Subject: Uncrewed survey boat, twenty a year

Hello,

Our customers map harbours, rivers and shallow coasts. They want to send in an uncrewed surface vessel and keep the crew ashore. A shore operator steers it by radio, or it follows a loaded route.

It should survey for ten hours at 5 knots and run out to site at 25 knots. Launch places rarely have shore power, but fuel is easy to find. It must work in 0.5 m of water among ropes and swimmers, and it must stop, hold still and back away from a quay. The echo sounder will touch bottom now and then. That must not end the day, and it has to come clear of the water for the run home.

Our store and trailer allow 5.5 m length, 1.4 m beam and 3 m from keel to masthead. Ready to launch it may weigh 600 kg, including 40 kg of survey payload. Expect salt water and 5 g slams. With any one compartment flooded it must stay afloat. The engine must stop within one second of a stop command, and electrics near any fuel vapour must meet ISO 8846.

We supply these instruments:
- Radar: 489 mm across, 7.4 kg, four M8 on 142 mm fore and aft by 233 mm across.
- Pan-tilt camera: 5 kg, four M6 on a 150 mm square.
- Satellite antenna: 5/8-11 UNC.
- Echo sounder: its transducer and processor slip onto a 35 mm tube.

We plan twenty boats a year. This is a mid-priced product: cost counts, but a boat lost at sea costs more. Our yard and its suppliers can print, mould and machine plastics and metals, cast, forge, cut, form, weld and coat them, and build electronics.

Regards,
Workboat sales

# The design

**What the brief comes down to**

1. *Load cases.* At 25 knots (12.9 m/s) I take drag as a fifth of the weight: 0.2 × 600 kg × 9.81 = 1.2 kN. A 5 g slam acts on engine, mast and payload. In 0.5 m of water little may hang below the keel.

**Power in half a metre of water**

2. *Petrol, not batteries.* Ten hours at an assumed 5 kW is 50 kWh, or about 330 kg of lithium cells at 150 Wh/kg. That is over half the permitted mass. A 70 L petrol tank weighs about 60 kg full. At 1.8 kWh of shaft work per litre it covers an average of 12 kW for ten hours.

3. *A waterjet, not a propeller.* A 330 mm propeller under a hull that draws about 0.26 m needs some 0.6 m of water, and it is open to ropes and swimmers. The jet draws through a grate flush with the keel, with 24 mm slots. Thin rope still passes these and would wind round the shaft, so a notched, sharpened disc turns with it just ahead of the impeller. At 60 mm across it is narrower than the 68 mm hub behind it. Clamped by the shaft nut alone, with 10 kN at a friction of 0.15, it would slip at about 37 N m, under half of the engine's 84 N m. A 3 mm weld round the shaft's shoulder therefore holds it, and sees 38 MPa at that torque, against a shear yield of about 118 MPa in 316.

4. *60 kW at 7,000 rpm, direct drive.* At 3 bar the jet leaves the 85 mm outlet at 24.5 m/s, which is 139 kg/s. Static thrust is 139 × 24.5 = 3.4 kN. At 25 knots 139 × (24.5 − 12.9) = 1.6 kN remains, against 1.2 kN of drag. Half the power through the same outlet would leave about 0.7 kN.

5. *Thrust goes into the stern.* Three bar on the 155 mm bore, less the 28 mm sleeve, pushes the impeller forward with 5.5 kN. A back-to-back pair of 7304 bearings in the stator takes it. I estimate 500 h at full thrust and 14,000 h at a third of it. The front 6204 floats, so the shaft is located only once. The shaft nut clamps with 10 kN, so this thrust cannot open the joint. Even with clamp and thrust simply added, the 13 mm relief beside its thread sees 15,500 / 133 mm² = 117 MPa, where 316 yields at about 205 MPa.

6. *Alignment.* The transom alone locates the pump. Resin 3 mm thick, poured under the intake, takes up weld errors. A double jaw coupling rated at 325 N m carries the 84 N m peak and allows 1.5 mm of offset. In a 5 g slam the 77 kg engine moves 77 × 49 / (4 × 2,500 N/mm) = 0.4 mm on its mounts, or 0.9 mm if the blow comes from the side, where each mount has only 1,000 N/mm.

**Steering and stopping without a rudder**

7. *Nozzle.* It swings 26° each way. Full thrust then gives 3.4 × sin 26° = 1.5 kN sideways. If that acts at mid-nozzle, 50 mm behind the pivot, it needs 75 N m. The actuator gives 57 N m rated and 105 N m peak on the 90 mm tiller, and its self-locking screw holds the position. Full lock at full throttle therefore uses peak force.

8. *Reverse bucket.* A gearbox would reverse the pump but not steer astern. A scoop dropped into the jet turns it down and forward, and its open sides keep the nozzle's steering. A middle position holds the boat still. It uses the same actuator, rod, guide and pins as the steering. The controller limits the engine to 2,000 rpm while the bucket moves and to 3,500 rpm while it is down. I estimate 1.7 kN on the actuator then: above its 1.3 kN peak drive, but within the 2.5 kN that the screw holds.

**A hull that opens and must still float**

9. *Welded aluminium.* A glass laminate would need moulds for hull, deck and covers, spread over twenty boats a year, and laminating is not among the yard's processes. Plates of 5052-H32 are laser-cut, rolled where needed and welded: 8 mm keel, 6 mm transom, 4 mm bottom, sides and deck, 3 mm covers. Most meet corner to corner, so the weld fills an open seam.

10. *Two bolted covers, not a closed deck with hatches.* The deckhouse uncovers an opening about 1.5 by 0.9 m, through which engine and tank lift out. M6 screws pull each cover down on a 4 mm land, and a 6 mm sponge inside the land is squeezed to 4 mm. The threads are blind holes in bars welded under the deck, so no screw hole leaks.

11. *Petrol apart from electronics.* A tight main bulkhead separates engine bay and control bay, and only sealed cable transits pass it. A blower runs whenever the boat is switched on, and the engine cannot start for the first four minutes.

12. *Foam.* Ten floats of 0.0586 m² section and 0.41 m length give 240 L in the turn of the bilge.

**Sensors up high, sounder down low**

13. *Mast.* A tapered box post leans forward from a pedestal and holds the radar above the camera. About 16 kg sits some 300 mm ahead of the foot. At 5 g that pulls about 1.2 kN on each rear M8 screw. The post's back is 6 mm because the masthead staff stands on it alone.

14. *Sounder pole.* A fixed strut could bend on the first rock. This pole hinges in a fork at the stem, held by two rubber discs under a clamp lever. A strike swings it 45° aft, which brings the transducer level with the keel. It is stowed by hand, 90° forward. In use its face is 80 mm below the keel.

15. *Electronics.* Four racks on rubber isolators carry the boxes on a grid of holes, so a survey box can replace one that a job doesn't need.

**Made by**

- Laser, brake and rolls: hull, covers, mast plates, trays and racks.
- Sawn or bent stock: tapping bars, antenna tubes and pole in 6061-T6; stern guard in stainless 316.
- Sand casting round a core: intake duct, A356. Investment casting: stator, venturi and nozzle in A356, impeller in stainless 316.
- Turning: shaft, sleeve, rope cutter (its notches are milled), rods, pins, bushes, bearing housing.
- Rotational moulding: HDPE tank. Nylon powder printing: control box and lid, which need no tool at this volume.
- Bought or supplied: engine, actuators, bearings, seals, coupling, muffler, pumps, batteries, radios and instruments.

**Leads and hoses**

- Mast leads run inside the post and through the port transit; engine leads use the starboard one.
- The exhaust hose loops about 400 mm above the waterline before it leaves through a duckbill.
- Stop button, stop receiver and watchdog lie in series with the ignition relay's coil. The watchdog drops out after 0.2 s.

**Order of assembly**

1. Weld hull, beds, bulkheads, bars and lands; paint.
2. Set the intake in place; fit rotor, stator, front bearing and venturi; draw all of it up to the transom with the pump's bolts, then pour the bed.
3. Fit actuators, nozzle, bucket and guard.
4. Bond in the floats; lower the engine and shim it in line; add muffler, pumps and tank.
5. Fit batteries and loaded racks.
6. Screw down hood and deckhouse, each fitted out aside, then the seam cover.
7. Bolt on camera, mast, radar and pole.

For engine work the seam cover comes off, then 36 screws, and the deckhouse lifts once its leads and hoses are parted. Small jobs go through the inspection ports.

**Check against the brief**

- Length: met, 4.91 m with the pole stowed forward, 4.51 m with it down.
- Beam: met, 1.20 m. Keel to masthead: met, 2.60 m.
- Mass: to be weighed. The budget is 385 kg without petrol and loose payload, but my tally reaches about 423 kg, or 515 kg loaded.
- 0.5 m of water: to be tested; the sounder reaches about 0.34 m down.
- 25 knots and ten hours at 5 knots: to be tested.
- Stopping, holding still and backing: to be tested.
- Remote steering, loaded routes, ropes and salt water: to be tested. No blade is exposed, but thin rope can pass the grate and reach the rope cutter. This must be tried with thin rope and, because of swimmers, with hair and a child-sized dummy hand in the grate; it may cost some thrust. A small child's flat hand is thinner than the 24 mm slots, and the blades begin only about 0.16 m from them. The grate therefore needs narrower slots before these trials, and the thrust they cost has to be worked out.
- Stop within one second: to be tested with the radio link.
- One compartment flooded: not shown yet. With both main bays flooded about 505 kg is carried, which is less than the loaded boat weighs. With only one flooded the other bay's air helps, but the trim and the height of the vents above the water have to be worked out, engine bay first, and then tested.
- Payload of 40 kg: missed for room. The boat's own boxes fill the racks, so survey boxes must take their place. All 40 kg at the middle of one rack gives 56 MPa at rest and 280 MPa at 5 g, which would bend the rack. They need a tray of their own ahead of the racks, on bearers set higher than the stringers, because the bottom rises to the height of these within 0.2 m; its section for 40 kg at 5 g, its access and the trim have to be worked out.
- 5 g elsewhere: to be tested.
- Sounder clear of the water: missed away from the shore. Stowed, it is about 0.2 m above the water at rest, but someone must reach the boat to raise it. A sealed, self-locking gearmotor must turn the pole on command. The friction discs must grip plates that it drives, not the fixed fork, so that they still slip in a strike; the motor's torque and weight have to be worked out.
- Sounder strike: missed away from the shore, because the pole must be set upright by hand afterwards; the gearmotor must do that too. The swing is to be tested; the discs' grip of some 80 N m depends on the lever.
- ISO 8846: specified for every powered part in the engine bay, for the in-line plugs there and for the hood's fans, because the port fan is only about 0.8 m from the vented fuel filler. The starboard fan, away from the filler, is the one that blows in. Still open is the supplied pan-tilt camera: its motors and slip ring are only about 0.6 m from the filler, though above it in open air, and its rating isn't known. Before delivery it must be shown to meet ISO 8846, or the filler must move away from it.
- Instruments: met, each foot or thread is matched: M8 on 142 by 233 mm, M6 on a 150 mm square, 5/8-11 UNC and a 35 mm tube.
- Cost: not costed; parts, tooling and labour have to be priced for twenty boats a year before release.

Other trade-offs: thrust bearings need changing early on boats driven hard, at an interval that must be set before delivery, and the tall mast calls for a heeling test before delivery.

The model that follows doesn't have the payload tray, the pole's motor and the grate's narrower slots yet. A first boat can be tried without them, away from swimmers, but not delivered. The rope cutter's trials hold up release, because people could be hurt or a boat lost if it fails.

design.py (build123d, millimetres) builds the pieces and their assembly, and ends with product, the parts list, where each made piece names the folder of its shop programs. Its other words: bodies: what moves as one, the first standing still; joins: how the copies of a body hold; joints: a tree, each at 0 in the pose drawn; stops: copies that meet at the end of a range; loops: pins that close a linkage; cables: drawn only; order: each copy with the way it comes from, and how far; show: about six seconds of the product at work; carries: the load of its use; yearly: how many are made in a year; spec: the ratings, loads, sizes and flows of such a product; drives: what moves each axis; tools: tool points with their payload; balances: it walks, flies, swims or balances. Part 1 of 5:

FILE: design.py
"""Uncrewed survey vessel: plated hull, bolted deckhouse and hood, petrol waterjet and sensor mast.

x runs forward from the transom, y to port, z up from the sounder's face. Millimetres and degrees.
Plates are set out on moulded (inner) forms and meet corner to corner, as in a boatyard.
"""

import math
from functools import cache

from build123d import *


def sin(degrees):
    return math.sin(math.radians(degrees))


def cos(degrees):
    return math.cos(math.radians(degrees))


def tan(degrees):
    return math.tan(math.radians(degrees))


X, Y, Z = Vector(1, 0, 0), Vector(0, 1, 0), Vector(0, 0, 1)
FAR = 5000
CLEAR = {4: 4.5, 5: 5.5, 6: 6.6, 8: 9, 10: 11}
PITCH = {4: 0.7, 5: 0.8, 6: 1, 8: 1.25, 10: 1.5, 16: 2}
ACROSS_FLATS = {4: 7, 6: 10, 8: 13, 10: 16, 16: 24, 24: 36}
COUNTERSINK = 13.5  # ISO 10642 M6
BEND_R = {3: 4, 4: 5, 5: 7, 6: 9}

# ---- Hull
HULL_T, KEEL_T, TRANSOM_T, COVER_T = 4, 8, 6, 3
KEEL_Z, PAD_HALF, DEADRISE, ROCKER_X, ROCKER_R = 88, 135, 22, 2200, 2780  # bottom under water
HALF_BEAM, GUNWALE_Z, FLARE, SHOULDER_X, BOW_R = 585, 630, 8, 1805, 3370
CREST_X, CREST_Z, CREST_R, CAMBER, SHEER_AFT, SHEER_FORE = 1790, 749, 40, 12, 3, 7
KNUCKLE_Z, RAKE = 450, 33
RAIL_Z, RAIL_FALL, RAIL_W, RAIL_END, RAIL_TAPER = 425, 1.5, 35, 2700, 250
STRAKE_DROP, STRAKE_H, STRAKE_T, STRAKE_X = 3, 32, 14, (80, 3600)
OUTLET_X, OUTLET_Z, FITTING_D = (1775, 1365), 545, 24
DRAIN_Y, DRAIN_Z, DRAIN_D, DRAIN_BOSS_T, FINE = 160, 122, 16, 12, 1.5
ANODE_Y, ANODE_Z, ANODE_H = 400, 275, 14
EXHAUST_AT, EXHAUST_D, EXHAUST_WALL, STUB_L, EXHAUST_LOOP_Z = (205, 390), 50, 3, 80, 740  # the loop stands 400 over the waterline
WATER_AT, WATER_D, WATER_BORE, HOSE_TAIL, FITTING_STEM = (0, 415), 16, 12, 30, 22
HANDLE_L, HANDLE_D, HANDLE_H, SIDE_HANDLE_AT, DECK_HANDLE_AT, BOW_EYE_AT, BOW_EYE_TURN = 180, 12, 22, (180, 482), (2070, 446), (3380, 156), -28

# ---- Frames and seats
MAIN_X, COLLISION_X = 1730, 3200
GIRDER_T, GIRDER_Y, FLANGE_Y, BED_Y, BED_Z, GIRDER_END = 6, 230, 165, 190, 200, 2630
LIMBER_X, LIMBER_D = (50, 1175, 1680, 1785), 30
SUCTION_AT, SUCTION_D, SUCTION_WALL, SUCTION_H, SUCTION_PORT_D, SUCTION_PORT_Z = (545, -92), 75, 2, 135, 35, 85
TRANSIT_Y, TRANSIT_Z, TRANSIT_PITCH, TRANSIT_WAYS, TRANSIT_BORE = 335, 540, 22, 9, 14
GROMMET, LEAD_GROMMET, MAST_GROMMET, BOW_LEAD_AT = (14, 10), (24, 18), (50, 36), (115, 420)  # hole and bore
TANK_X, TANK_SIZE, TANK_WALL, TANK_R, TRAY_LIP = 1460, (460, 660, 280), 6, 40, 30
FILL_AT, SENDER_AT, BREATHER_AT, TANK_PORT_D, FILL_D, BREATHER_D = (-150, 200), (-120, -220), (150, 200), 50, 38, 16
TANK_STRAP_Y, TANK_GROOVE = 105, (52, 18, 11, 6)  # width, depth, shoulder and root radius
BATTERY_X, BATTERY_SIZE, BATTERY_Y = 1892, (172, 260, 210), 135
STRAP_W, STRAP_T, POST_AT, POST_D, FUSE_H = 38, 2, (-50, 95), 18, 40
FOAM_L, FOAM_Y, FOAM_Z, FOAM_X, FORE_FOAM_X, FORE_FOAM_IN = 410, 340, (205, 500), (265, 680, 1095, 1510), 1950, 24
SHELF_X, SHELF_T, SHELF_Z, MUFFLER_Y, MUFFLER_D, MUFFLER_L, MUFFLER_HOLES = 440, 10, 185, 260, 150, 220, 260
BILGE_X, BILGE_Y, BILGE_D, BILGE_H = (SUCTION_AT[0], 1768), (-SUCTION_AT[1], 0), 60, 100  # the boat trims by the stern, so each pump stands as far aft as its bay's keel is free

# ---- Deckhouse and hood
RIM_T, RIM_OUT, RIM_IN, LAND_T, LAND_IN = 4, 32, 14, 4, 6  # each rim is screwed down hard on a land that is welded to the deck
GASKET_T, GASKET_OUT, GASKET_OVER = 6, 4, 1.5  # closed-cell sponge inside the land, squeezed to its height; the halves are cut long and bonded
SCREW_OUT, SCREW_PITCH, CROSS_PITCH, BAR_W, BAR_T, BAR_END, BAR_TAPPED = 19, 150, 120, 20, 20, 20, 14.5
SIDE_SCREWS, STERN_SCREWS, HOOD_SCREWS, CROSS_SCREWS = 11, 3, 10, 4
STEP_X, STEP_HALF, STEP_Z, STEP_T, LEAN = (320, 425), 122, 1392, 12, 26
NOTCH_X, NOTCH_Z, FOOT_X, FLAT_Z = 500, 1136, 740, 1160
RIDGE_Z, RIDGE_FALL, ROOF_PITCH, RIDGE_R = 1470, 15, 25, 60
HOUSE_END, HOOD_START, NOSE_X, HOOD_HALF, NOSE_HALF, SKIRT_SLOPE = 1746, 1850, 3170, 462, 70, 45
HOOD_SETBACK = 18  # leaves a driver room behind the hood's end
SEAM_X, SEAM_SCREW_X, SEAM_SCREW_Y, SEAM_PLAY, SEAM_LIFT, CLINCH_D = (1718, 1885), (1729, 1870), 200, 1, 6, 6.4
PORT_AT, PORT_D, PORT_HOLE, PORT_PCD, PORT_SCREWS = (465, 752), 255, 206, 232, 6
SERVICE_AT, SERVICE_GROW, SERVICE_SCREWS = (1020, 850), 100, 8  # a larger port for the fuel hoses and the engine, on the port side
VENT_AT, VENT_D, VENT_HOLE, VENT_PCD, VENT_SCREWS, VENT_SPIGOT = (2050, 705), 140, 76, 122, 3, 25
FAN_FLANGE_T, FAN_L, BLOWER_L, BLOWER_AT, CELL_AT = 4, 60, 130, (330, -500), (640, 1100)
FILLER_AT, FILLER_HOLE, FILLER_PCD, FILLER_SPIGOTS, FILLER_L = (1310, 860), 66, 88, (12, -23), 45  # on the port side
GRAB_AT, GRAB_L, GRAB_W, EYE_AT = (1340, 672), 520, 18, (480, 612)
COWL_TOP, COWL_L, COWL_HALF, COWL_DEPTH, BAFFLE_L = -85, 260, 235, 52, 190
INLET_SIZE, LOUVRE_SIZE, LOUVRE_PITCH, STOP_AT = (400, 70), (190, 10), 22, (120, -420)  # stern face
PLINTH_X, PLINTH_HALF, PLINTH_Z, PLINTH_T, LEAD_HOLE = 1010, 112, 1246, 10, 30

# ---- Mast and antennas
MAST_FOOT_T, MAST_BOLTS, MAST_WAY = 8, (56, 208), (50, 100)
POST_FOOT, POST_HEAD, POST_TOP = (332, 415, 85), (620, 685, 55), 1857
POST_BACK_T = 6  # the masthead staff stands on this plate alone
RADAR_X, RADAR_D, RADAR_H, RADAR_PAN, RADAR_HOLES = 750, 489, 280, 66, (142, 233)
RADAR_PLATE, RADAR_PLATE_X, RADAR_PLATE_T = (250, 270), 725, 8
SENSOR_Z, SENSOR_HALF, SENSOR_TIP, SENSOR_DEPTH = 1745, 50, 852, (105, 42)
LIDAR_X, LIDAR_D, LIDAR_H, EYE_X, EYE_SCREWS_X, EYE_SCREW_DROP = 768, 86, 80, 840, (814, 836), 27
POST_LEAD_Z, POST_TAP_Z = 1735, 1672
STAFF_X, STAFF_D, STAFF_WALL, STAFF_TOP = 455, 30, 3, 2310
BRANCH_D, BRANCH_WALL, BRANCH_R, BRANCH_Z, BRANCH_X, BRANCH_TOP = 22, 2, 88, 2278, 645, 2572
LIGHT_X, LIGHT_PLATE, LIGHT_PLATE_T, LIGHT_D, LIGHT_H, LIGHT_HOLES = 692, (150, 100), 4, 100, 108, 60
SPIKE_L, SPIKE_PLUG, SPIKE_COLLAR, SPIKE_THREAD, SPIKE_CHAMFER = 240, 15, 5, 15, 1.5
UNC_D, UNC_PITCH, GNSS_D, GNSS_H = 15.875, 25.4 / 11, 140, 48  # 5/8-11 UNC survey antenna mount
ARM_ROOT, ARM_TIP, ARM_D, ARM_WALL, ARM_OVER = (378, 1360), (172, 415, 1440), 35, 3, 60
DOUBLER_L, DOUBLER_Z, DOUBLER_T = 88, (1322, 1386), 6
AERIAL_TOP, WHIP_D, WHIP_Z, WHIP_OFFSET, CLAMP_Z = 2355, 20, (2170, 2635), 25, (2275, 2330)
CAMERA_D, CAMERA_BASE, CAMERA_TILT, CAMERA_BALL, CAMERA_HOLES, CAMERA_HEADING = 198, 74, 208, 128, 150, -20

# ---- Stern guard
GUARD_D, GUARD_WALL, GUARD_R, GUARD_Z, GUARD_X, GUARD_HALF, GUARD_TAIL, GUARD_KINK = 25, 2, 110, 405, -650, 320, 175, -90
STAY_D, STAY_WALL, STAY_R, STAY_X, STAY_KNEE, STAY_Z = 16, 2, 50, -370, 310, 240
FOOT_SIZE, FOOT_T, FOOT_HOLES = (104, 44), 6, 72

# ---- Bow unit
PIVOT_X, PIVOT_Z, HUB_R, CARRIER_W, CHEEK_T, WASHER_T = 3695, 555, 30, 50, 8, 2
CHEEK_X, CHEEK_R, STOP_R, STOP_D, LASHING_X = (3470, 3590), 38, 23, 8, 3625
KICK, STOW, PLUMB_D = -45, 90, 5  # a strike swings the pole aft until the transducer is level with the keel; a pin through the plumb hole sets it upright
POLE_OFF, POLE_D, POLE_WALL, CARRIER_NOSE, CARRIER_Z, POLE_BOLT_Z = 72, 35, 3, 120, (-42, 24), -12
HEAD_SIZE, HEAD_AT, SOUNDER_D, SOUNDER_H, SOCKET_L = (128, 72, 88), (84, 44), 90, 85, 40
STALK_AT, STALK_H, CLEAT_AT, CLEAT_TURN = (3400, 115), 195, (3025, 275), -20

# ---- Waterjet
AXIS_Z, BORE, BARREL_D, SPIGOT_D, SPIGOT_L, PUMP_PCD, PUMP_PLAY = 208, 155, 172, 165, 4, 190, 0.1
DUCT_WALL, DUCT_STRAIGHT, DUCT_R, RAMP, DUCT_FLANGE_D, DUCT_FLANGE_T, INLET_LIP, CORE_PRINT = 7, 30, 220, 32, 222, 22, 4, 60
SOLE_X, SOLE_HALF, SOLE_T, DRAFT, SAND_STOCK, WAX_STOCK, CAST_BLEND = (75, 485), 131, 18, 1.5, 3, 1.5, 4
SOLE_BED = 3  # the transom alone locates the pump; resin poured under the sole takes up the hull's errors
SOLE_SCREWS, GRATE_SCREWS, GRATE_SIZE, GRATE_BAR, GRATE_SLOTS = (92, 236, 5), (276, 182, 2), (350, 206), 8, 5
BOSS_X, BOSS_D, BOSS_FLANGE_D, BOSS_FLANGE_T, BOSS_BORE, RIB_T, CREST_RIB = 385, 50, 90, 18, 28, 12, (172, 100)
DUCT_EAR, DUCT_EAR_Y = 30, 117  # two ears outside the O-ring take the screws that hold the casting for boring
TRANSOM_SEAL, TRANSOM_GROOVE = (204, 4), (5.2, 3.1)  # the O-ring lies outside the pump's bolts
BOSS_SEAL, BOSS_SEAL_GAP, PUMP_TAPPED, SOLE_TAPPED = (35, 2.5), 2, 13, 10.5  # blind holes keep the sea out
HOUSING_PCD, HOUSING_FLANGE, HOUSING_D, HOUSING_L, HOUSING_SPIGOT = 72, (86, 10), 58, 55, (40, 5)
RING_END, RING_FLANGE_D, RING_FLANGE_T = -76, 210, 10
HUB_D, TIP_GAP, NOSE_D, IMPELLER_X, BLADE_X = 68, 0.4, 32, (8, -14, -72), -20
CUTTER_D, CUTTER_T, CUTTER_BEVEL, CUTTER_NOTCH, CUTTER_NOTCHES = 60, 4, 6, 16, 6  # cuts rope that has passed the grate; narrower than the hub behind it
BLADES, WRAP, LEAD_IN, LEAD_OUT, BLADE_T, BLADE_BLEND = 3, 108, 90, 135, (10, 4), 3
STATOR_END, FLANGE_T, FLANGE_SIDE, FLANGE_R, VANES, VANE_T = -146, 12, 158, 12, 6, 5
VANE_X, VANE_BEND, VANE_BLEND = (-82, -112, -140), 9, 2
HUB_FACE, LIP_D, SEAL_X, SEAL_D, SEAL_W, SLEEVE_D, BEARING_X = -75, 30, -80, 40, 7, 28, -102
SLEEVE_SEAL, SLEEVE_GROOVE = (20, 1.5), (-80, 2.1, 22.4)  # the O-ring between sleeve and shaft; start, width and root of its groove
JOURNAL_D, THRUST_D, THRUST_W = 20, 52, 15  # a pair of 7304 bearings locates the shaft, behind 28 x 40 x 7 lip seals
BEARING_D, BEARING_W, BEARING_FLOAT, TRACK_D, FRONT_SEAL_D, WEEP_D = 47, 14, 1.5, 25, 35, 4  # the 6204 floats, behind 25 x 35 x 7 lip seals
SHAFT_D, SHAFT_END, SHAFT_TAIL, TRACK_X, THREAD_X, THREAD_D, SHAFT_WASHER_T = 26, 484, -156, 390, -131, 16, 3
KEY_W, KEY_L, KEY_DEPTH, KEYWAY_TO = 6, 36, 3.5, 12.8  # DIN 6885 A 6 x 6
CONE_TIP, CONE_PCD, CONE_SCREWS, CONE_SEAT, CONE_ROOM, CONE_NOTCH, CONE_SEAL = -222, 60, 3, 6, 36, 12, (47.5, 2.5)
JET_WALL, OUTLET_D, STEER_X, VENTURI_TIP, LUG_W, LUG_R = 5, 85, -270, -280, 22, 62
BUCKET_X, EAR_Y, EAR_T, EAR_H, EAR_WEB = -230, 108.5, 16, 24, 10
BUSH_PRESS = 0.09  # its flange and the pin's head shut each bush in
BELL_D, NOZZLE_D, NOZZLE_X, TILLER_R, TILLER_T, TILLER_WEB, TAB_R, STEER = 132, 96, (-4, -20, -75, -95), 90, 16, 34, 14, 26
PIN_D, PIN_M, PIN_SHOULDER, PIN_THREAD, PIN_AF, PIN_HEAD = 14, 10, 11.5, 16, 22, 6
BUSH_D, BUSH_FLANGE, BUSH_LIP, END_PLAY, EYE_T, LINK_L, LINK_W = 18, 22, 1.5, 1, 8, 140, 30  # the end play is for faces as cast and painted
SCOOP_AT, SCOOP_R, SCOOP_ARC, SCOOP_RAMP, SCOOP_LIP, SCOOP_HALF = (-190, -58), 60, (135, 252), 118, 35, 170
CRANK_R, BUCKET_SWING, CHEEK_HEEL, CHEEK_NOTCH = 75, 70, ((-28, 84, 16), (26, -10, 16)), (-55, 10, 25)
ROD_Z, ROD_D, ROD_L, ROD_FLAT, ROD_NOSE, ROD_FLAT_L, ROD_THREAD = 308, 16, 200, 4, 13, 30, 16
ROD_HEAD_D, ROD_HEAD_END, ROD_SEAL_PRESS = 24, 21, 0.6  # the seal is drawn free, and is squeezed by 13%
GUIDE_FLANGE, GUIDE_L, ROD_SEAL, GUIDE_LIP, GUIDE_GASKET_T, GUIDE_GASKET_SET = (44, 12), 26, (24, 5), (21, 2), 1.5, 1.2
GUIDE_HOLE, GUIDE_WASHER_T = 28, 4  # a guide finds its own place on the rod before its nut is tightened
ACTUATOR_L, ACTUATOR_W, ACTUATOR_ROD, ACTUATOR_STROKE, ACTUATOR_HOLES = 250, 50, 20, 100, (85, 190)
BRIDGE_X, BRIDGE_L, BRIDGE_T, BRIDGE_HALF, BRIDGE_FOOT, BRIDGE_HOLES = 290, 180, 5, 155, 212, 130
STRAINER_Y, STRAINER_D, STRAINER_H, STRAINER_HOLES = 12, 80, 130, 50

# ---- Engine and electrics
ENGINE_X, MOUNT_X, MOUNT_D, MOUNT_H, ENGINE_FOOT_T = (598, 1120), (625, 1085), 50, 40, 12
MOUNT_BASE, MOUNT_BASE_T, MOUNT_HOLES, MOUNT_TAPPED, PAD_T = (130, 46), 4, 100, 20, 12
JAW_L, JAW_HUB, JAW_D, JAW_SPACER = 24, 40, 80, 20  # two spiders and a spacer take 1.5 of offset; the engine moves 0.08 up and 0.2 sideways for each g
SHIM_T, FOOT_HOLE, FOOT_WASHER_T = 3, 14, 4  # shims and wide holes in its feet line the engine up with the shaft, from above
MANIFOLD_AT, PLENUM_AT, THROTTLE_X, THROTTLE_SWING = (175, 470), (-190, 505), 690, 80
RACK_X, RACK_SIZE, RACK_LIP, RACK_HOLES, RACK_GRID, ISOLATOR_H = (2070, 2225, 2380, 2535), (145, 416), 20, 84, (50, 20), 25
BOARD_SIZE, BOARD_T, BOARD_HOLES, BOARD_LIFT = (100, 160), 1.6, (90, 150), 10
BOX_SIZE, BOX_WALL, BOX_LID_HOLES, BOX_Y, BOX_PORTS, PILOT_D = (124, 192, 70), 3, (112, 180), -80, (76, 34, 2, 4), 3.3
PANEL_D, PANEL_STEM, PANEL_H = 16, 12, 17  # M12 panel sockets, fixed by an M16 x 1.5 stem
UNITS = {  # rack, y and size of each bought box
    "Main contactor": (0, -140, (72, 72, 70)), "Fuse block": (0, -20, (110, 140, 42)), "Charger": (0, 120, (120, 110, 60)),
    "Stop receiver": (1, 60, (80, 50, 30)), "Network switch": (1, 140, (100, 64, 45)),
    "Computer": (2, -60, (122, 200, 72)), "Navigation unit": (2, 120, (100, 110, 52)),
    "Datalink radio": (3, -100, (120, 140, 50)), "Video recorder": (3, 40, (100, 90, 38)), "Cellular modem": (3, 140, (90, 64, 30)),
}

# ---- Planes and places that follow from the sizes
VEE_Z = KEEL_Z - PAD_HALF * tan(DEADRISE)
BOTTOM = Plane((0, 0, VEE_Z), X, (0, -cos(DEADRISE), -sin(DEADRISE)))
SIDE = Plane((0, HALF_BEAM, GUNWALE_Z), X, (0, sin(FLARE), cos(FLARE)))
SHEER = Plane((CREST_X, 0, CREST_Z), X, (0, -cos(CAMBER), sin(CAMBER)))
AFT_DECK = Plane(SHEER.origin, X * cos(SHEER_AFT) + SHEER.y_dir * sin(SHEER_AFT), SHEER.y_dir * cos(SHEER_AFT) - X * sin(SHEER_AFT))
FORE_DECK = Plane(SHEER.origin, X * cos(SHEER_FORE) - SHEER.y_dir * sin(SHEER_FORE), SHEER.y_dir * cos(SHEER_FORE) + X * sin(SHEER_FORE))
RAIL = Plane((0, 0, RAIL_Z), (cos(RAIL_FALL), 0, -sin(RAIL_FALL)), (sin(RAIL_FALL), 0, cos(RAIL_FALL)))
WALL = Plane((0, STEP_HALF, STEP_Z), -X, (0, cos(LEAN), sin(LEAN)))
STERN = Plane((NOTCH_X, 0, NOTCH_Z), -Y, (-cos(RAKE), 0, sin(RAKE)))
RIDGE = Plane((0, 0, RIDGE_Z), Y, (cos(RIDGE_FALL), 0, -sin(RIDGE_FALL)))
ROOF_NORMAL = RIDGE.y_dir * cos(ROOF_PITCH) + Y * sin(ROOF_PITCH)
ROOF = Plane(RIDGE.origin, RIDGE.z_dir, ROOF_NORMAL)
SEAT = HULL_T + LAND_T + RIM_T
MAST_Z = STEP_Z + STEP_T + MAST_FOOT_T
RADAR_Z = POST_TOP + RADAR_PLATE_T
CAMERA_Z = PLINTH_Z + PLINTH_T
POST_BACK = Plane((POST_FOOT[0], 0, MAST_Z), -Y, (MAST_Z - POST_TOP, 0, POST_HEAD[0] - POST_FOOT[0]))
POST_FRONT = Plane((POST_FOOT[1], 0, MAST_Z), Y, (POST_TOP - MAST_Z, 0, POST_FOOT[1] - POST_HEAD[1]))
GRATE_X = sum(SOLE_X) / 2
STAY_Y = GUARD_HALF + (GUARD_TAIL - GUARD_HALF) * (STAY_X - GUARD_KINK) / (GUARD_X - GUARD_KINK)
GUARD_FACE = -TRANSOM_T - FOOT_T
BUCKET_HALF = EAR_Y + END_PLAY + BUSH_LIP
CRANK_ANGLE = 90 + BUCKET_SWING / 2
CRANK_AT = (BUCKET_X - CRANK_R * cos(CRANK_ANGLE), AXIS_Z + CRANK_R * sin(CRANK_ANGLE))
STEER_ROD = Vector(STEER_X + LINK_L, -TILLER_R, ROD_Z)
BUCKET_ROD = Vector(CRANK_AT[0] + math.sqrt(LINK_L**2 - (ROD_Z - CRANK_AT[1]) ** 2), BUCKET_HALF + EYE_T - ROD_FLAT, ROD_Z)
STEER_OUT, BUCKET_OUT = 12 + ACTUATOR_STROKE / 2, 12 + 7  # how far each actuator's rod stands out
BRIDGE_Z = ROD_Z - ACTUATOR_W / 2 - SHIM_T
CRANKSHAFT_X = SHAFT_END + 2 * JAW_L + JAW_SPACER
RACK_Z = BED_Z + ISOLATOR_H + COVER_T


# ---------------------------------------------------------------- Setting out


def at(point, z_dir=Z, x_dir=None):
    """A place with its z axis along z_dir."""
    return Plane(origin=point, x_dir=x_dir, z_dir=z_dir).location


def flipped(v):
    return Vector(v.X, -v.Y, v.Z)


def both(place):
    """A place to port and its fellow to starboard."""
    p = Plane(place)
    return [place, at(flipped(p.origin), flipped(p.z_dir), flipped(p.x_dir))]


def twins(face, thickness):
    """A flat port plate where it is drawn, and turned over to serve to starboard."""
    p = face.offset(thickness / 2)
    return [Location(), at(flipped(p.origin), -flipped(p.z_dir), flipped(p.x_dir)) * p.location.inverse()]


def on(plane, x=None, y=None, z=None):
    """The point of a plane that has the two coordinates given."""
    known, free = Vector(x or 0, y or 0, z or 0), X if x is None else Y if y is None else Z
    return known + free * ((plane.origin - known).dot(plane.z_dir) / free.dot(plane.z_dir))


def spot(plane, x=None, y=None, z=None, lift=0):
    """A place on a plane, lifted square off it."""
    return at(on(plane, x, y, z) + plane.z_dir * lift, plane.z_dir, plane.x_dir)


def grid(place, dx, dy, nx=2, ny=2):
    return [place * Pos(dx * (i - (nx - 1) / 2), dy * (j - (ny - 1) / 2)) for i in range(nx) for j in range(ny)]


def circle(place, pcd, count, start=0):
    return [place * Pos(pcd / 2 * cos(start + k * 360 / count), pcd / 2 * sin(start + k * 360 / count)) for k in range(count)]


def outline(*points, plane=Plane.XY):
    """A closed polygon as a sketch; a third number on a point rounds that corner."""
    with BuildSketch(plane) as sketch:
        Polygon(*[p[:2] for p in points], align=None)
        for p in points:
            if len(p) > 2:
                fillet(sketch.vertices().sort_by_distance(p[:2])[0], p[2])
    return sketch.sketch


def laid_on(plane, points):
    """A polygon given in plan, laid on a sloping plane."""
    return outline(*[tuple(plane.to_local_coords(on(plane, x, y)))[:2] for x, y in points], plane=plane)


def turn(*points, mode=Mode.ADD):
    """Revolves a profile of (x, radius) about x."""
    revolve(outline(*points), Axis.X, mode=mode)


def spin(*points, mode=Mode.ADD):
    """Revolves a profile of (radius, z) about z."""
    revolve(outline(*points, plane=Plane.XZ), Axis.Z, mode=mode)


def rod(start, along, d, length, mode=Mode.ADD):
    with Locations(at(start, along)):
        Cylinder(d / 2, length, align=(Align.CENTER, Align.CENTER, Align.MIN), mode=mode)


def block(xs, ys, zs, mode=Mode.ADD):
    with Locations((min(xs), min(ys), min(zs))):
        Box(abs(xs[1] - xs[0]), abs(ys[1] - ys[0]), abs(zs[1] - zs[0]), align=Align.MIN, mode=mode)


def holes(places, d, depth=15):
    with Locations(*places):
        Hole(d / 2, depth)


def window(place, size, radius, depth=15):
    with BuildSketch(place) as sketch:
        RectangleRounded(*size, radius)
    extrude(sketch.sketch, depth, both=True, mode=Mode.SUBTRACT)


def plate(form, normal, thickness):
    """Plates the face of a form that looks along normal, and all faces that bends join to it."""
    faces = form.faces()
    found = [max((f for f in faces.filter_by(GeomType.PLANE) if f.normal_at().dot(normal.normalized()) > 0.9999), key=lambda f: f.area)]
    for face in found:
        for other in faces:
            shared = [e @ 0.5 for e in face.edges() if e in other.edges()]
            if other not in found and any(face.normal_at(p).dot(other.normal_at(p)) > 0.99999 for p in shared):
                found.append(other)
    for face in found:
        if face.geom_type == GeomType.PLANE:
            extrude(face, thickness)
        else:
            add(Solid.thicken(face, thickness))


def partition(form, xs):
    """The largest square-edged plate that stands inside a form between two stations."""
    with BuildPart() as part:
        for x, way, mode in ((xs[0], X, Mode.ADD), (xs[1], -X, Mode.INTERSECT)):
            extrude(section(form, Plane.YZ.offset(x), mode=Mode.PRIVATE), xs[1] - xs[0], dir=way, mode=mode)
    return part.part


def inside_corners(shape):
    """The edges along which a casting's faces meet in a hollow."""
    def hollow_at(edge, faces):
        point = edge @ 0.5
        a, b = [face.normal_at(point) for face in faces]
        return a.dot(b) < 0.95 and all(shape.is_inside(point + way.normalized() * 0.3) for way in (a - b, b - a))

    meeting = {}
    for face in shape.faces():
        for edge in face.edges():
            meeting.setdefault(edge, []).append(face)
    return [edge for edge, faces in meeting.items() if len(faces) == 2 and hollow_at(edge, faces)]


def mirrored(piece):
    with BuildPart() as part:
        add(piece)
        mirror(about=Plane.XZ, mode=Mode.REPLACE)
    return part.part


def tube(d, wall, length):
    with BuildPart() as part:
        spin((d / 2 - wall, 0), (d / 2, 0), (d / 2, length), (d / 2 - wall, length))
    return part.part


def bent_tube(points, radius, d, wall):
    with BuildPart() as part:
        with BuildLine() as path:
            FilletPolyline(*points, radius=radius)
        with BuildSketch(Plane(points[0], z_dir=Vector(points[1]) - Vector(points[0]))):
            Circle(d / 2)
            Circle(d / 2 - wall, mode=Mode.SUBTRACT)
        sweep(path=path.wire())
    return part.part


def under(deck):
    """All that lies under a cambered deck plane and its starboard fellow."""
    with BuildPart() as part:
        Box(2 * FAR, FAR, FAR)
        split(bisect_by=deck, keep=Keep.BOTTOM)
        split(bisect_by=Plane(both(deck.location)[1]), keep=Keep.BOTTOM)
    return part.part


def house_foot():
    """Where the deckhouse's port walls stand on their rim, in plan."""
    seat = AFT_DECK.offset(SEAT)
    corners = [seat.intersect(a).intersect(b) for a, b in ((STERN, Plane.XZ), (STERN, WALL), (WALL, Plane.YZ.offset(HOUSE_END)))]
    return [(c.X, c.Y) for c in corners]


def house_margin(out, end):
    (x0, _), (x1, y1), (x2, y2) = house_foot()
    return [(x0 - out, 0), (x1 - out, y1 + out), (x2 + end, y2 + out), (x2 + end, 0)]


def hood_margin(out, end):
    wide, aft = out * math.hypot(1, (HOOD_HALF - NOSE_HALF) / (NOSE_X - HOOD_START)), HOOD_START - HOOD_SETBACK - end
    half = lambda x: HOOD_HALF + (NOSE_HALF - HOOD_HALF) * (x - HOOD_START) / (NOSE_X - HOOD_START) + wide
    return [(aft, 0), (aft, half(aft)), (NOSE_X + out, half(NOSE_X + out)), (NOSE_X + out, 0)]


def row(deck, a, b):
    """The middle of a row of rim screws, on the deck's underside, with x along the row."""
    a, b = on(deck, *a), on(deck, *b)
    return at((a + b) / 2, deck.z_dir, b - a)


def row_screws(*names):
    return [p for name in names for p in grid(ROWS[name][0], ROWS[name][2], 0, ROWS[name][1], 1)]


HOUSE_OPENING, HOOD_OPENING = house_margin(-RIM_IN, -RIM_OUT), hood_margin(-RIM_IN, -RIM_OUT)
ROWS = {
    "stern": (row(AFT_DECK, *house_margin(SCREW_OUT, 0)[:2]), STERN_SCREWS, SCREW_PITCH),
    "side": (row(AFT_DECK, *house_margin(SCREW_OUT, 0)[1:3]), SIDE_SCREWS, SCREW_PITCH),
    "front": (row(AFT_DECK, *house_margin(SCREW_OUT, SCREW_OUT)[2:]), CROSS_SCREWS, CROSS_PITCH),
    "back": (row(FORE_DECK, *hood_margin(SCREW_OUT, SCREW_OUT)[:2]), CROSS_SCREWS, CROSS_PITCH),
    "hood": (row(FORE_DECK, *hood_margin(SCREW_OUT, -HOOD_SETBACK)[1:3]), HOOD_SCREWS, SCREW_PITCH),
    "nose": (row(FORE_DECK, *hood_margin(SCREW_OUT, 0)[2:]), 1, 0),
}
HOUSE_HOLES, HOOD_HOLES = row_screws("stern", "side", "front"), row_screws("back", "hood", "nose")
SKIRT_FOOT = on(FORE_DECK.offset(SEAT), HOOD_START, HOOD_HALF)
SKIRT_RUN = on(FORE_DECK.offset(SEAT), NOSE_X, NOSE_HALF) - SKIRT_FOOT
SKIRT = Plane(SKIRT_FOOT, SKIRT_RUN, SKIRT_RUN.cross(Vector(0, cos(SKIRT_SLOPE), -sin(SKIRT_SLOPE))))
TOPSIDE = Plane(SIDE.origin, X, SIDE.y_dir)

PORT = spot(WALL, x=PORT_AT[0], z=PORT_AT[1], lift=COVER_T)
FILLER = spot(WALL, x=FILLER_AT[0], z=FILLER_AT[1], lift=COVER_T)
SERVICE = spot(WALL, x=SERVICE_AT[0], z=SERVICE_AT[1], lift=COVER_T)
CELL = spot(WALL, x=CELL_AT[0], z=CELL_AT[1], lift=COVER_T)
VENT, BLOWER_VENT = spot(SKIRT, x=VENT_AT[0], z=VENT_AT[1], lift=COVER_T), STERN.location * Pos(*BLOWER_AT, COVER_T)
HOUSE_CLINCH, HOOD_CLINCH = [both(spot(ROOF, x, SEAM_SCREW_Y)) for x in SEAM_SCREW_X]
STOP, KEY_SWITCH = [STERN.location * Pos(side * STOP_AT[0], STOP_AT[1], COVER_T) for side in (1, -1)]
OUTLETS = [both(spot(TOPSIDE, x=x, z=OUTLET_Z, lift=HULL_T))[k] for k, x in enumerate(OUTLET_X)]
STALK_FOOT = on(FORE_DECK.offset(HULL_T), *STALK_AT)
ARM_START = on(WALL.offset(COVER_T), x=ARM_ROOT[0], z=ARM_ROOT[1])
ARM_LEAD, PLINTH_LEAD = at(ARM_START, -WALL.z_dir), at((PLINTH_X - 40, 0, FLAT_Z + COVER_T), -Z)
ARM_RUN = Vector(ARM_TIP) - ARM_START
ARM = Plane(ARM_START, ARM_RUN, Z - ARM_RUN.normalized() * ARM_RUN.normalized().Z)
STAFF_FOOT = on(POST_BACK.offset(POST_BACK_T), y=0, x=STAFF_X)
POST_LEAD, POST_TAP = spot(POST_BACK, y=0, z=POST_LEAD_Z), spot(POST_FRONT, y=0, z=POST_TAP_Z)
MAST_SCREWS = grid(Pos(sum(STEP_X) / 2, 0, STEP_Z + STEP_T), *MAST_BOLTS)
CAMERA_SCREWS = grid(Pos(PLINTH_X, 0, CAMERA_Z), CAMERA_HOLES, CAMERA_HOLES)
LIDAR_LEAD = Pos(LIDAR_X - LIDAR_D / 2 - 45, 0, SENSOR_Z - COVER_T)
RADAR_SCREWS = grid(at((RADAR_X, 0, POST_TOP), -Z, X), *RADAR_HOLES)
EYE_SCREWS = [p for x in EYE_SCREWS_X for p in both(at((x, SENSOR_HALF, SENSOR_Z - EYE_SCREW_DROP), Y))]


def transom(y, z, x=-TRANSOM_T):
    """A place on the transom's outer face, looking aft."""
    return at((x, y, z), -X, Y)


GUARD_FEET = [transom(s * y, z) for y, z in ((GUARD_HALF, GUARD_Z), (STAY_Y, STAY_Z)) for s in (1, -1)]
GUARD_BOLTS = [p for foot in GUARD_FEET for p in grid(foot, FOOT_HOLES, 0, 2, 1)]
ANODES, DRAINS = both(transom(ANODE_Y, ANODE_Z)), both(transom(DRAIN_Y, DRAIN_Z))
GUIDES = [transom(r.Y, r.Z) for r in (STEER_ROD, BUCKET_ROD)]
PUMP_HOLES = circle(transom(0, 0, 0), PUMP_PCD, 4, 45)
EAR_HOLES = both(transom(DUCT_EAR_Y, 0, 0))
KEEL_FACE = at((GRATE_X, 0, KEEL_Z - KEEL_T), -Z, X)
SOLE_HOLES, GRATE_HOLES = grid(KEEL_FACE, *SOLE_SCREWS), grid(KEEL_FACE, *GRATE_SCREWS)
HOUSING_HOLES = circle(at((BOSS_X, 0, 0), X, Y), HOUSING_PCD, 4, 45)
CONE_HOLES = circle(transom(0, 0, STATOR_END), CONE_PCD, CONE_SCREWS, 90)
TRANSITS = both(at((MAIN_X + HULL_T, TRANSIT_Y, TRANSIT_Z), X, Y))
MOUNTS = [Pos(x, s * BED_Y, BED_Z) for x in MOUNT_X for s in (1, -1)]
MOUNT_FIXINGS = grid(Location(), MOUNT_HOLES, 0, 2, 1)
MOUNT_SCREWS = [mount * p for mount in MOUNTS for p in MOUNT_FIXINGS]
BRIDGE_BOLTS = grid(Pos(BRIDGE_X, 0, BED_Z), BRIDGE_HOLES, 2 * BED_Y)
ACTUATORS = [Pos(r + X * (ROD_L + out)) for r, out in ((STEER_ROD, STEER_OUT), (BUCKET_ROD, BUCKET_OUT))]
ACTUATOR_SCREWS = [a * at((x, 0, -ACTUATOR_W / 2 - SHIM_T - BRIDGE_T), -Z) for a in ACTUATORS for x in ACTUATOR_HOLES]
STRAINER = Pos(BRIDGE_X, STRAINER_Y, BRIDGE_Z)
STRAINER_SCREWS = grid(STRAINER * at((0, 0, -BRIDGE_T), -Z, X), 0, STRAINER_HOLES, 1, 2)
ISOLATORS = [p for x in RACK_X for p in grid(Pos(x, 0, BED_Z), RACK_HOLES, 2 * BED_Y)]
MUFFLER_SCREWS = grid(Pos(SHELF_X, MUFFLER_Y, SHELF_Z), MUFFLER_HOLES, 0, 2, 1)


# ---------------------------------------------------------------- Hull


def swept_curve(plane, start, radius, way, shift=0):
    """A straight run that turns into an arc at start, drawn out square to its plane; the body lies on the side it turns to."""
    with BuildPart() as part:
        with BuildSketch(plane):
            with BuildLine():
                curve = JernArc((start, -way * shift), (1, 0), radius + shift, way * 50)
                Polyline(curve @ 1, (-200, (curve @ 1).Y), (-200, -way * shift), curve @ 0)
            make_face()
        extrude(amount=1500, both=True)
    return part.part


def sheer_form(drop=0):
    with BuildPart() as part:
        extrude(outline((-2500, -2500 * tan(SHEER_AFT) - drop), (0, -drop, CREST_R), (2500, -2500 * tan(SHEER_FORE) - drop), (2500, -1500), (-2500, -1500), plane=SHEER), 1500, both=True)
    return part.part


@cache
def hull_form(grow=0):
    """The port half of the moulded hull; grow takes in the plating of bottom and sides."""
    with BuildPart() as part:
        rake = (0, KEEL_Z - grow), (FAR, KEEL_Z - grow), (FAR, KNUCKLE_Z + 500), (500 * tan(RAKE), KNUCKLE_Z + 500), (0, KNUCKLE_Z, BEND_R[TRANSOM_T])
        extrude(outline(*rake, plane=Plane.XZ), 1000, dir=Y)
        add(swept_curve(BOTTOM, ROCKER_X, ROCKER_R, 1, grow), mode=Mode.INTERSECT)
        add(swept_curve(SIDE, SHOULDER_X, BOW_R, -1, grow), mode=Mode.INTERSECT)
        add(sheer_form(), mode=Mode.INTERSECT)
    return part.part


@cache
def whole_form(grow=0):
    with BuildPart() as part:
        add(hull_form(grow))
        mirror(about=Plane.XZ)
    return part.part


def make_keel_plate():
    with BuildPart() as part:
        plate(whole_form(), -Z, KEEL_T)
        window(KEEL_FACE, (GRATE_SIZE[0] + 1, GRATE_SIZE[1] + 1), 12.5)
        with Locations(*SOLE_HOLES):
            CounterSinkHole(CLEAR[6] / 2, COUNTERSINK / 2, KEEL_T, 90)
    return part.part


@cache
def make_port_bottom():
    with BuildPart() as part:
        plate(hull_form(), -BOTTOM.y_dir, HULL_T)
    return part.part


def make_starboard_bottom():
    return mirrored(make_port_bottom())


def make_port_side():
    with BuildPart() as part:
        plate(hull_form(), SIDE.y_dir, HULL_T)
        holes(OUTLETS[:1], FITTING_D + 0.5)
    return part.part


def make_starboard_side():
    with BuildPart() as part:
        plate(hull_form(), SIDE.y_dir, HULL_T)
        mirror(about=Plane.XZ, mode=Mode.REPLACE)
        holes(OUTLETS[1:], FITTING_D + 0.5)
    return part.part


@cache
def deck_plate():
    with BuildPart() as part:
        plate(hull_form(), AFT_DECK.z_dir, HULL_T)
        for deck, opening in ((AFT_DECK, HOUSE_OPENING), (FORE_DECK, HOOD_OPENING)):
            extrude(laid_on(deck, [(x, y or -20) for x, y in opening]), 10, both=True, mode=Mode.SUBTRACT)
        holes(HOUSE_HOLES + HOOD_HOLES, CLEAR[6])
    return part.part


def make_port_deck():
    with BuildPart() as part:
        add(deck_plate())
        holes([at(STALK_FOOT, FORE_DECK.z_dir)], BRANCH_D - 2 * BRANCH_WALL)
    return part.part


def make_starboard_deck():
    return mirrored(deck_plate())


def make_transom():
    with BuildPart() as part:
        plate(whole_form(HULL_T), -X, TRANSOM_T)
        holes([transom(0, AXIS_Z)], SPIGOT_D + 1)
        holes([Pos(0, 0, AXIS_Z) * p for p in PUMP_HOLES] + GUARD_BOLTS + ANODES, CLEAR[8])
        holes(GUIDES, GUIDE_HOLE)
        holes(DRAINS, DRAIN_D)
        holes([transom(*EXHAUST_AT)], EXHAUST_D + 0.4)
        holes([transom(*WATER_AT)], FITTING_D + 0.5)
    return part.part


def make_exhaust_stub():
    return tube(EXHAUST_D, EXHAUST_WALL, STUB_L)


SUCTION_PORTS = [at((SUCTION_D / 2 * cos(a), SUCTION_D / 2 * sin(a), SUCTION_PORT_Z), (cos(a), sin(a), 0)) for a in range(0, 360, 90)]


def make_suction_pipe():
    """The blower's hose draws from the bottom of the engine bay through its ports, which lie above the bilge water."""
    with BuildPart() as part:
        add(tube(SUCTION_D, SUCTION_WALL, SUCTION_H))
        holes(SUCTION_PORTS, SUCTION_PORT_D)
    return part.part


def make_main_bulkhead():
    """Tight against water and petrol vapour: only the sealed transits pass it."""
    with BuildPart() as part:
        extrude(section(whole_form(), Plane.YZ.offset(MAIN_X), mode=Mode.PRIVATE), HULL_T, dir=X)
        for place in TRANSITS:
            window(place, (TRANSIT_WAYS * TRANSIT_PITCH + 1, TRANSIT_PITCH + 1), 6)
    return part.part


def make_collision_bulkhead():
    with BuildPart() as part:
        extrude(section(whole_form(), Plane.YZ.offset(COLLISION_X + HULL_T), mode=Mode.PRIVATE), HULL_T, dir=-X)
        holes([at((COLLISION_X, *BOW_LEAD_AT), X)], GROMMET[0])
    return part.part


def girder(xs, places):
    """An angle that stands on the bottom plating, with its flange inboard; limber holes at its foot let the bilge drain."""
    with BuildPart() as form:
        extrude(outline((FLANGE_Y, 0), (GIRDER_Y, 0), (GIRDER_Y, BED_Z, BEND_R[GIRDER_T] + GIRDER_T), (FLANGE_Y, BED_Z), plane=Plane.YZ.offset(xs[0])), xs[1] - xs[0])
        add(hull_form(), mode=Mode.INTERSECT)
    with BuildPart() as part:
        plate(form.part, Z, -GIRDER_T)
        holes([at((x, GIRDER_Y, on(Plane(BOTTOM.origin, X, BOTTOM.y_dir), x, GIRDER_Y).Z), Y) for x in LIMBER_X], LIMBER_D)
        for group, d in places:
            holes(group, d)
    return part.part


@cache
def make_port_engine_bed():
    return girder((0, MAIN_X), [(MOUNT_SCREWS + BRIDGE_BOLTS, CLEAR[8])])


def make_starboard_engine_bed():
    return mirrored(make_port_engine_bed())


def make_mount_pad():
    """Welded under a bed's flange and tapped for an engine mount; z = 0 is its top."""
    with BuildPart() as part:
        with BuildSketch():
            RectangleRounded(*MOUNT_BASE, 6)
        extrude(amount=-PAD_T)
        holes(MOUNT_FIXINGS, 8)
    return part.part


@cache
def make_port_stringer():
    return girder((MAIN_X + HULL_T, GIRDER_END), [(ISOLATORS, 6)])


def make_starboard_stringer():
    return mirrored(make_port_stringer())


def make_muffler_shelf():
    with BuildPart() as part:
        edge = (SHELF_Z - SHELF_T - VEE_Z) / tan(DEADRISE)
        block((SHELF_X - MUFFLER_HOLES / 2 - 20, SHELF_X + MUFFLER_HOLES / 2 + 20), (GIRDER_Y, edge), (SHELF_Z - SHELF_T, SHELF_Z))
        holes(MUFFLER_SCREWS, 8)
    return part.part


def channel(length, width, lip, thickness=COVER_T):
    """A tray along y with a lip turned up at each side; z = 0 is its underside."""
    with BuildPart() as form:
        r = BEND_R[thickness] + thickness
        extrude(outline((-length / 2, lip), (-length / 2, 0, r), (length / 2, 0, r), (length / 2, lip), plane=Plane.XZ), width / 2, both=True)
    with BuildPart() as part:
        plate(form.part, -Z, -thickness)
    return part.part


def make_tank_tray():
    return channel(TANK_SIZE[0] + 2 * COVER_T + 4, TANK_SIZE[1] - 2 * TANK_R, TRAY_LIP)


BATTERY_TRAY = (BATTERY_SIZE[0] + 2 * COVER_T + 9, 2 * BATTERY_Y + BATTERY_SIZE[1] + 4)


def make_battery_tray():
    return channel(*BATTERY_TRAY, TRAY_LIP)


def make_tray_end():
    with BuildPart() as part:
        with BuildSketch():
            RectangleRounded(BATTERY_TRAY[0], TRAY_LIP, 4)
        extrude(amount=COVER_T)
    return part.part


def make_drain_boss():
    return tube(2 * DRAIN_D, DRAIN_D / 2, DRAIN_BOSS_T)


def make_spray_rail():
    with BuildPart() as part:
        outer = section(swept_curve(SIDE, SHOULDER_X, BOW_R, -1, HULL_T + RAIL_W), RAIL, mode=Mode.PRIVATE)
        inner = section(swept_curve(SIDE, SHOULDER_X, BOW_R, -1, HULL_T), RAIL, mode=Mode.PRIVATE)
        extrude(outer, HULL_T, dir=-RAIL.z_dir)
        extrude(inner, HULL_T, dir=-RAIL.z_dir, mode=Mode.SUBTRACT)
        tip = HALF_BEAM + HULL_T - (GUNWALE_Z - on(RAIL, RAIL_END, 0).Z) * tan(FLARE) - (RAIL_END - SHOULDER_X) ** 2 / (2 * BOW_R)
        keep = (0, tip - 20), (RAIL_END, tip - 20), (RAIL_END, tip + 5), (RAIL_END - 2 * RAIL_TAPER, tip + RAIL_TAPER * 0.8), (0, tip + RAIL_TAPER)
        extrude(laid_on(RAIL, keep), 10, both=True, mode=Mode.INTERSECT)
    return part.part


@cache
def make_port_strake():
    with BuildPart() as form:
        block(STRAKE_X, (0, 1000), (0, 1000))
        add(swept_curve(SIDE, SHOULDER_X, BOW_R, -1, HULL_T), mode=Mode.INTERSECT)
        add(sheer_form(STRAKE_DROP), mode=Mode.INTERSECT)
        add(sheer_form(STRAKE_DROP + STRAKE_H), mode=Mode.SUBTRACT)
    with BuildPart() as part:
        plate(form.part, SIDE.y_dir, STRAKE_T)
    return part.part


def make_starboard_strake():
    return mirrored(make_port_strake())


def bar_layout(name):
    """Half the length of the bar under a row of rim screws, and its holes."""
    _, count, pitch = ROWS[name]
    return (count - 1) * pitch / 2 + BAR_END, grid(Location(), pitch, 0, count, 1)


def tapping_bar(name):
    half, screws = bar_layout(name)
    with BuildPart() as part:
        block((-half, half), (-BAR_W / 2, BAR_W / 2), (-BAR_T, 0))
        holes(screws, 6, BAR_TAPPED)
    return part.part


def make_stern_bar():
    return tapping_bar("stern")


def make_side_bar():
    return tapping_bar("side")


def make_hood_bar():
    return tapping_bar("hood")


def make_cross_bar():
    return tapping_bar("front")


def make_nose_bar():
    return tapping_bar("nose")


def float_section():
    """Fills the turn of the bilge, outboard of tank and muffler."""
    bottom = Plane(BOTTOM.origin, X, BOTTOM.y_dir)
    corners = on(bottom, x=0, z=FOAM_Z[0]), bottom.intersect(TOPSIDE).intersect(Plane.YZ), on(TOPSIDE, x=0, z=FOAM_Z[1])
    return [(FOAM_Y, FOAM_Z[0]), *[(p.Y, p.Z) for p in corners], (FOAM_Y, FOAM_Z[1])]


def make_float():
    with BuildPart() as part:
        extrude(outline(*float_section(), plane=Plane.YZ), FOAM_L / 2, both=True)
    return part.part


# ---------------------------------------------------------------- Deckhouse and hood


def band(deck, outer, inner, lift, thickness, screws=(), over=0):
    """The port half of a frame between two margins; over carries its ends past the centreline."""
    with BuildPart() as part:
        extrude(laid_on(deck.offset(lift), [(x, y or -over) for x, y in outer + inner[::-1]]), thickness, dir=deck.z_dir)
        if screws:
            holes(screws, CLEAR[6])
    return part.part


def land(deck, margin, screws):
    return band(deck, margin(RIM_OUT, RIM_OUT), margin(LAND_IN, LAND_IN), HULL_T, LAND_T, screws)


def gasket(deck, margin):
    return band(deck, margin(GASKET_OUT, GASKET_OUT), margin(-RIM_IN, -RIM_IN), HULL_T, GASKET_T, over=GASKET_OVER)


def rim(deck, margin, opening, screws):
    return band(deck, margin(RIM_OUT, RIM_OUT), opening, HULL_T + LAND_T, RIM_T, screws)


def make_house_land():
    return land(AFT_DECK, house_margin, HOUSE_HOLES)


def make_house_gasket():
    return gasket(AFT_DECK, house_margin)


def make_house_rim():
    return rim(AFT_DECK, house_margin, HOUSE_OPENING, HOUSE_HOLES)


def make_hood_land():
    return land(FORE_DECK, hood_margin, HOOD_HOLES)


def make_hood_gasket():
    return gasket(FORE_DECK, hood_margin)


def make_hood_rim():
    return rim(FORE_DECK, hood_margin, HOOD_OPENING, HOOD_HOLES)


def roof_form(grow=0):
    """The ridged roof that deckhouse and hood share."""
    with BuildPart() as part:
        apex, fall = grow / cos(ROOF_PITCH), 900 * tan(ROOF_PITCH)
        extrude(outline((-900, apex - fall), (0, apex, RIDGE_R + grow), (900, apex - fall), (900, -1200), (-900, -1200), plane=RIDGE), FAR)
    return part.part


@cache
def house_form():
    hollow, low = BEND_R[COVER_T] + COVER_T, 400
    with BuildPart() as above:
        block((FOOT_X + 8, FAR), (-800, 800), (low, STEP_Z))
        add(roof_form(), mode=Mode.SUBTRACT)
    with BuildPart() as part:
        profile = [(on(STERN, y=0, z=low).X, low), (HOUSE_END, low), (HOUSE_END, FLAT_Z), (FOOT_X, FLAT_Z, hollow), (STEP_X[1], STEP_Z), (STEP_X[0], STEP_Z), (NOTCH_X, NOTCH_Z, hollow)]
        extrude(outline(*profile, plane=Plane.XZ), 700, both=True)
        split(bisect_by=WALL, keep=Keep.BOTTOM)
        split(bisect_by=Plane(both(WALL.location)[1]), keep=Keep.BOTTOM)
        add(above.part, mode=Mode.SUBTRACT)
        add(under(AFT_DECK.offset(SEAT)), mode=Mode.SUBTRACT)
    return part.part

@cache
def house_side():
    with BuildPart() as part:
        plate(house_form(), WALL.z_dir, COVER_T)
        holes([PORT], PORT_HOLE)
        holes(circle(PORT, PORT_PCD, PORT_SCREWS), CLEAR[4])
        holes([ARM_LEAD], LEAD_GROMMET[0])
    return part.part


def make_port_house_side():
    with BuildPart() as part:
        add(house_side())
        holes([FILLER], FILLER_HOLE + 1)
        holes([SERVICE], PORT_HOLE + SERVICE_GROW)
        holes(circle(FILLER, FILLER_PCD, 3) + circle(SERVICE, PORT_PCD + SERVICE_GROW, SERVICE_SCREWS), CLEAR[4])
        holes([CELL], FITTING_D + 0.5)
    return part.part


def make_starboard_house_side():
    return mirrored(house_side())


def make_arm_doubler():
    """Spreads the antenna arm's moment to the pedestal's edges."""
    aft = lambda z: STEP_X[0] + 8 + (STEP_Z - z) * (NOTCH_X - STEP_X[0]) / (STEP_Z - NOTCH_Z)
    corners = [on(WALL, x=aft(z) + run, z=z) for run, z in ((0, DOUBLER_Z[0]), (DOUBLER_L, DOUBLER_Z[0]), (DOUBLER_L, DOUBLER_Z[1]), (0, DOUBLER_Z[1]))]
    with BuildPart() as part:
        extrude(outline(*[(*tuple(WALL.to_local_coords(p))[:2], 6) for p in corners], plane=WALL), DOUBLER_T, dir=-WALL.z_dir)
        holes([ARM_LEAD], LEAD_GROMMET[0] + 8)
    return part.part


def make_stern_panel():
    with BuildPart() as part:
        plate(house_form(), STERN.z_dir, COVER_T)
        window(STERN.location * Pos(0, COWL_TOP - 15 - INLET_SIZE[1] / 2), INLET_SIZE, 20)
        holes([STOP, KEY_SWITCH], FITTING_D + 0.5)
        holes([BLOWER_VENT], VENT_HOLE + 1)
        holes(circle(BLOWER_VENT, VENT_PCD, VENT_SCREWS), CLEAR[4])
    return part.part


def make_pedestal_front():
    with BuildPart() as part:
        plate(house_form(), Vector(STEP_Z - FLAT_Z, 0, FOOT_X - STEP_X[1]), COVER_T)
        holes([PLINTH_LEAD], LEAD_GROMMET[0])
    return part.part


def make_roof():
    with BuildPart() as part:
        plate(house_form(), ROOF_NORMAL, COVER_T)
        holes(HOUSE_CLINCH, CLINCH_D)
    return part.part


def make_house_end():
    return partition(house_form(), (HOUSE_END - 2 * COVER_T, HOUSE_END - COVER_T))


def make_mast_step():
    with BuildPart() as part:
        block(STEP_X, (-STEP_HALF, STEP_HALF), (STEP_Z, STEP_Z + STEP_T))
        window(Pos(sum(STEP_X) / 2, 0, STEP_Z), MAST_WAY, 15)
        holes(MAST_SCREWS, 8)
    return part.part


def make_grab_rail():
    with BuildPart() as part:
        extrude(outline((-GRAB_L / 2, 0), (GRAB_L / 2, 0), (GRAB_L / 2, GRAB_W, GRAB_W - 6), (-GRAB_L / 2, GRAB_W, GRAB_W - 6), plane=Plane.XZ), HULL_T / 2, both=True)
    return part.part


def make_air_cowl():
    """Air enters at the louvres, passes under the baffle and rises to the inlet; spray drains from the open foot."""
    r, face = BEND_R[COVER_T], STERN.offset(COVER_T)
    with BuildPart() as form:
        across = Plane(face.from_local_coords((0, COWL_TOP)), face.x_dir, -face.y_dir)
        extrude(outline((-COWL_HALF, 0), (COWL_HALF, 0), (COWL_HALF, COWL_DEPTH, r), (-COWL_HALF, COWL_DEPTH, r), plane=across), COWL_L)
    with BuildPart() as part:
        plate(form.part, face.z_dir, COVER_T)
        for place in grid(face.location * Pos(0, COWL_TOP - BAFFLE_L / 2, COWL_DEPTH), LOUVRE_SIZE[0] + 20, LOUVRE_PITCH, 2, 6):
            window(place, LOUVRE_SIZE, 4, 5)
    return part.part


def make_cowl_cap():
    with BuildPart() as part:
        half, depth = COWL_HALF + COVER_T, COWL_DEPTH + COVER_T
        extrude(outline((-half, 0), (half, 0), (half, depth, 7), (-half, depth, 7), plane=Plane.XZ), COVER_T, dir=Y)
    return part.part


def make_baffle():
    with BuildPart() as part:
        block((-COWL_HALF + 0.1, COWL_HALF - 0.1), (-BAFFLE_L, 0), (COWL_DEPTH / 2, COWL_DEPTH / 2 + COVER_T))
    return part.part


@cache
def plinth_form():
    with BuildPart() as seat:
        block((0, FAR), (-500, 500), (0, FLAT_Z + COVER_T))
        add(roof_form(COVER_T), mode=Mode.INTERSECT)
    with BuildPart() as part:
        extrude(plinth_plan(0, FLAT_Z - 100), PLINTH_Z - FLAT_Z + 100)
        add(seat.part, mode=Mode.SUBTRACT)
    return part.part


def plinth_plan(grow, z):
    half, r = PLINTH_HALF + grow, BEND_R[COVER_T] + grow
    return outline((-half, -half, r), (half, -half, r), (half, half, r), (-half, half, r), plane=Plane((PLINTH_X, 0, z)))


def plinth_half(way):
    with BuildPart() as form:
        add(plinth_form())
        split(bisect_by=Plane((PLINTH_X, 0, 0), z_dir=way), keep=Keep.TOP)
    with BuildPart() as part:
        plate(form.part, way, COVER_T)
    return part.part


def make_plinth_front():
    return plinth_half(X)


def make_plinth_back():
    return plinth_half(-X)


def make_plinth_top():
    with BuildPart() as part:
        extrude(plinth_plan(COVER_T, PLINTH_Z), PLINTH_T)
        holes([Pos(PLINTH_X, 0, CAMERA_Z)], LEAD_HOLE)
        holes(CAMERA_SCREWS, 6)
    return part.part


@cache
def hood_form():
    with BuildPart() as part:
        block((HOOD_START, NOSE_X), (-800, 800), (400, 1200))
        add(roof_form(), mode=Mode.INTERSECT)
        split(bisect_by=SKIRT, keep=Keep.BOTTOM)
        split(bisect_by=Plane(both(SKIRT.location)[1]), keep=Keep.BOTTOM)
        add(under(FORE_DECK.offset(SEAT)), mode=Mode.SUBTRACT)
    return part.part


def make_hood_top():
    with BuildPart() as part:
        plate(hood_form(), ROOF_NORMAL, COVER_T)
        holes(HOOD_CLINCH, CLINCH_D)
    return part.part


def make_hood_skirt():
    with BuildPart() as part:
        plate(hood_form(), SKIRT.z_dir, COVER_T)
        holes([VENT], VENT_HOLE + 1)
        holes(circle(VENT, VENT_PCD, VENT_SCREWS), CLEAR[4])
    return part.part


def seam_form(xs, grow, play, lift):
    """The deckhouse's section, carried on over the crest of the deck."""
    wall = WALL.offset(grow + play)
    with BuildPart() as deck:
        add(under(AFT_DECK.offset(SEAT + lift)))
        add(under(FORE_DECK.offset(SEAT + lift)), mode=Mode.INTERSECT)
    with BuildPart() as part:
        block(xs, (-800, 800), (400, 1200))
        add(roof_form(grow), mode=Mode.INTERSECT)
        split(bisect_by=wall, keep=Keep.BOTTOM)
        split(bisect_by=Plane(both(wall.location)[1]), keep=Keep.BOTTOM)
        add(deck.part, mode=Mode.SUBTRACT)
    return part.part


def make_hood_end():
    """Stands out past the skirts and closes the seam cover's mouth."""
    return partition(seam_form(SEAM_X, 0, 0, 0), (HOOD_START - COVER_T, HOOD_START))
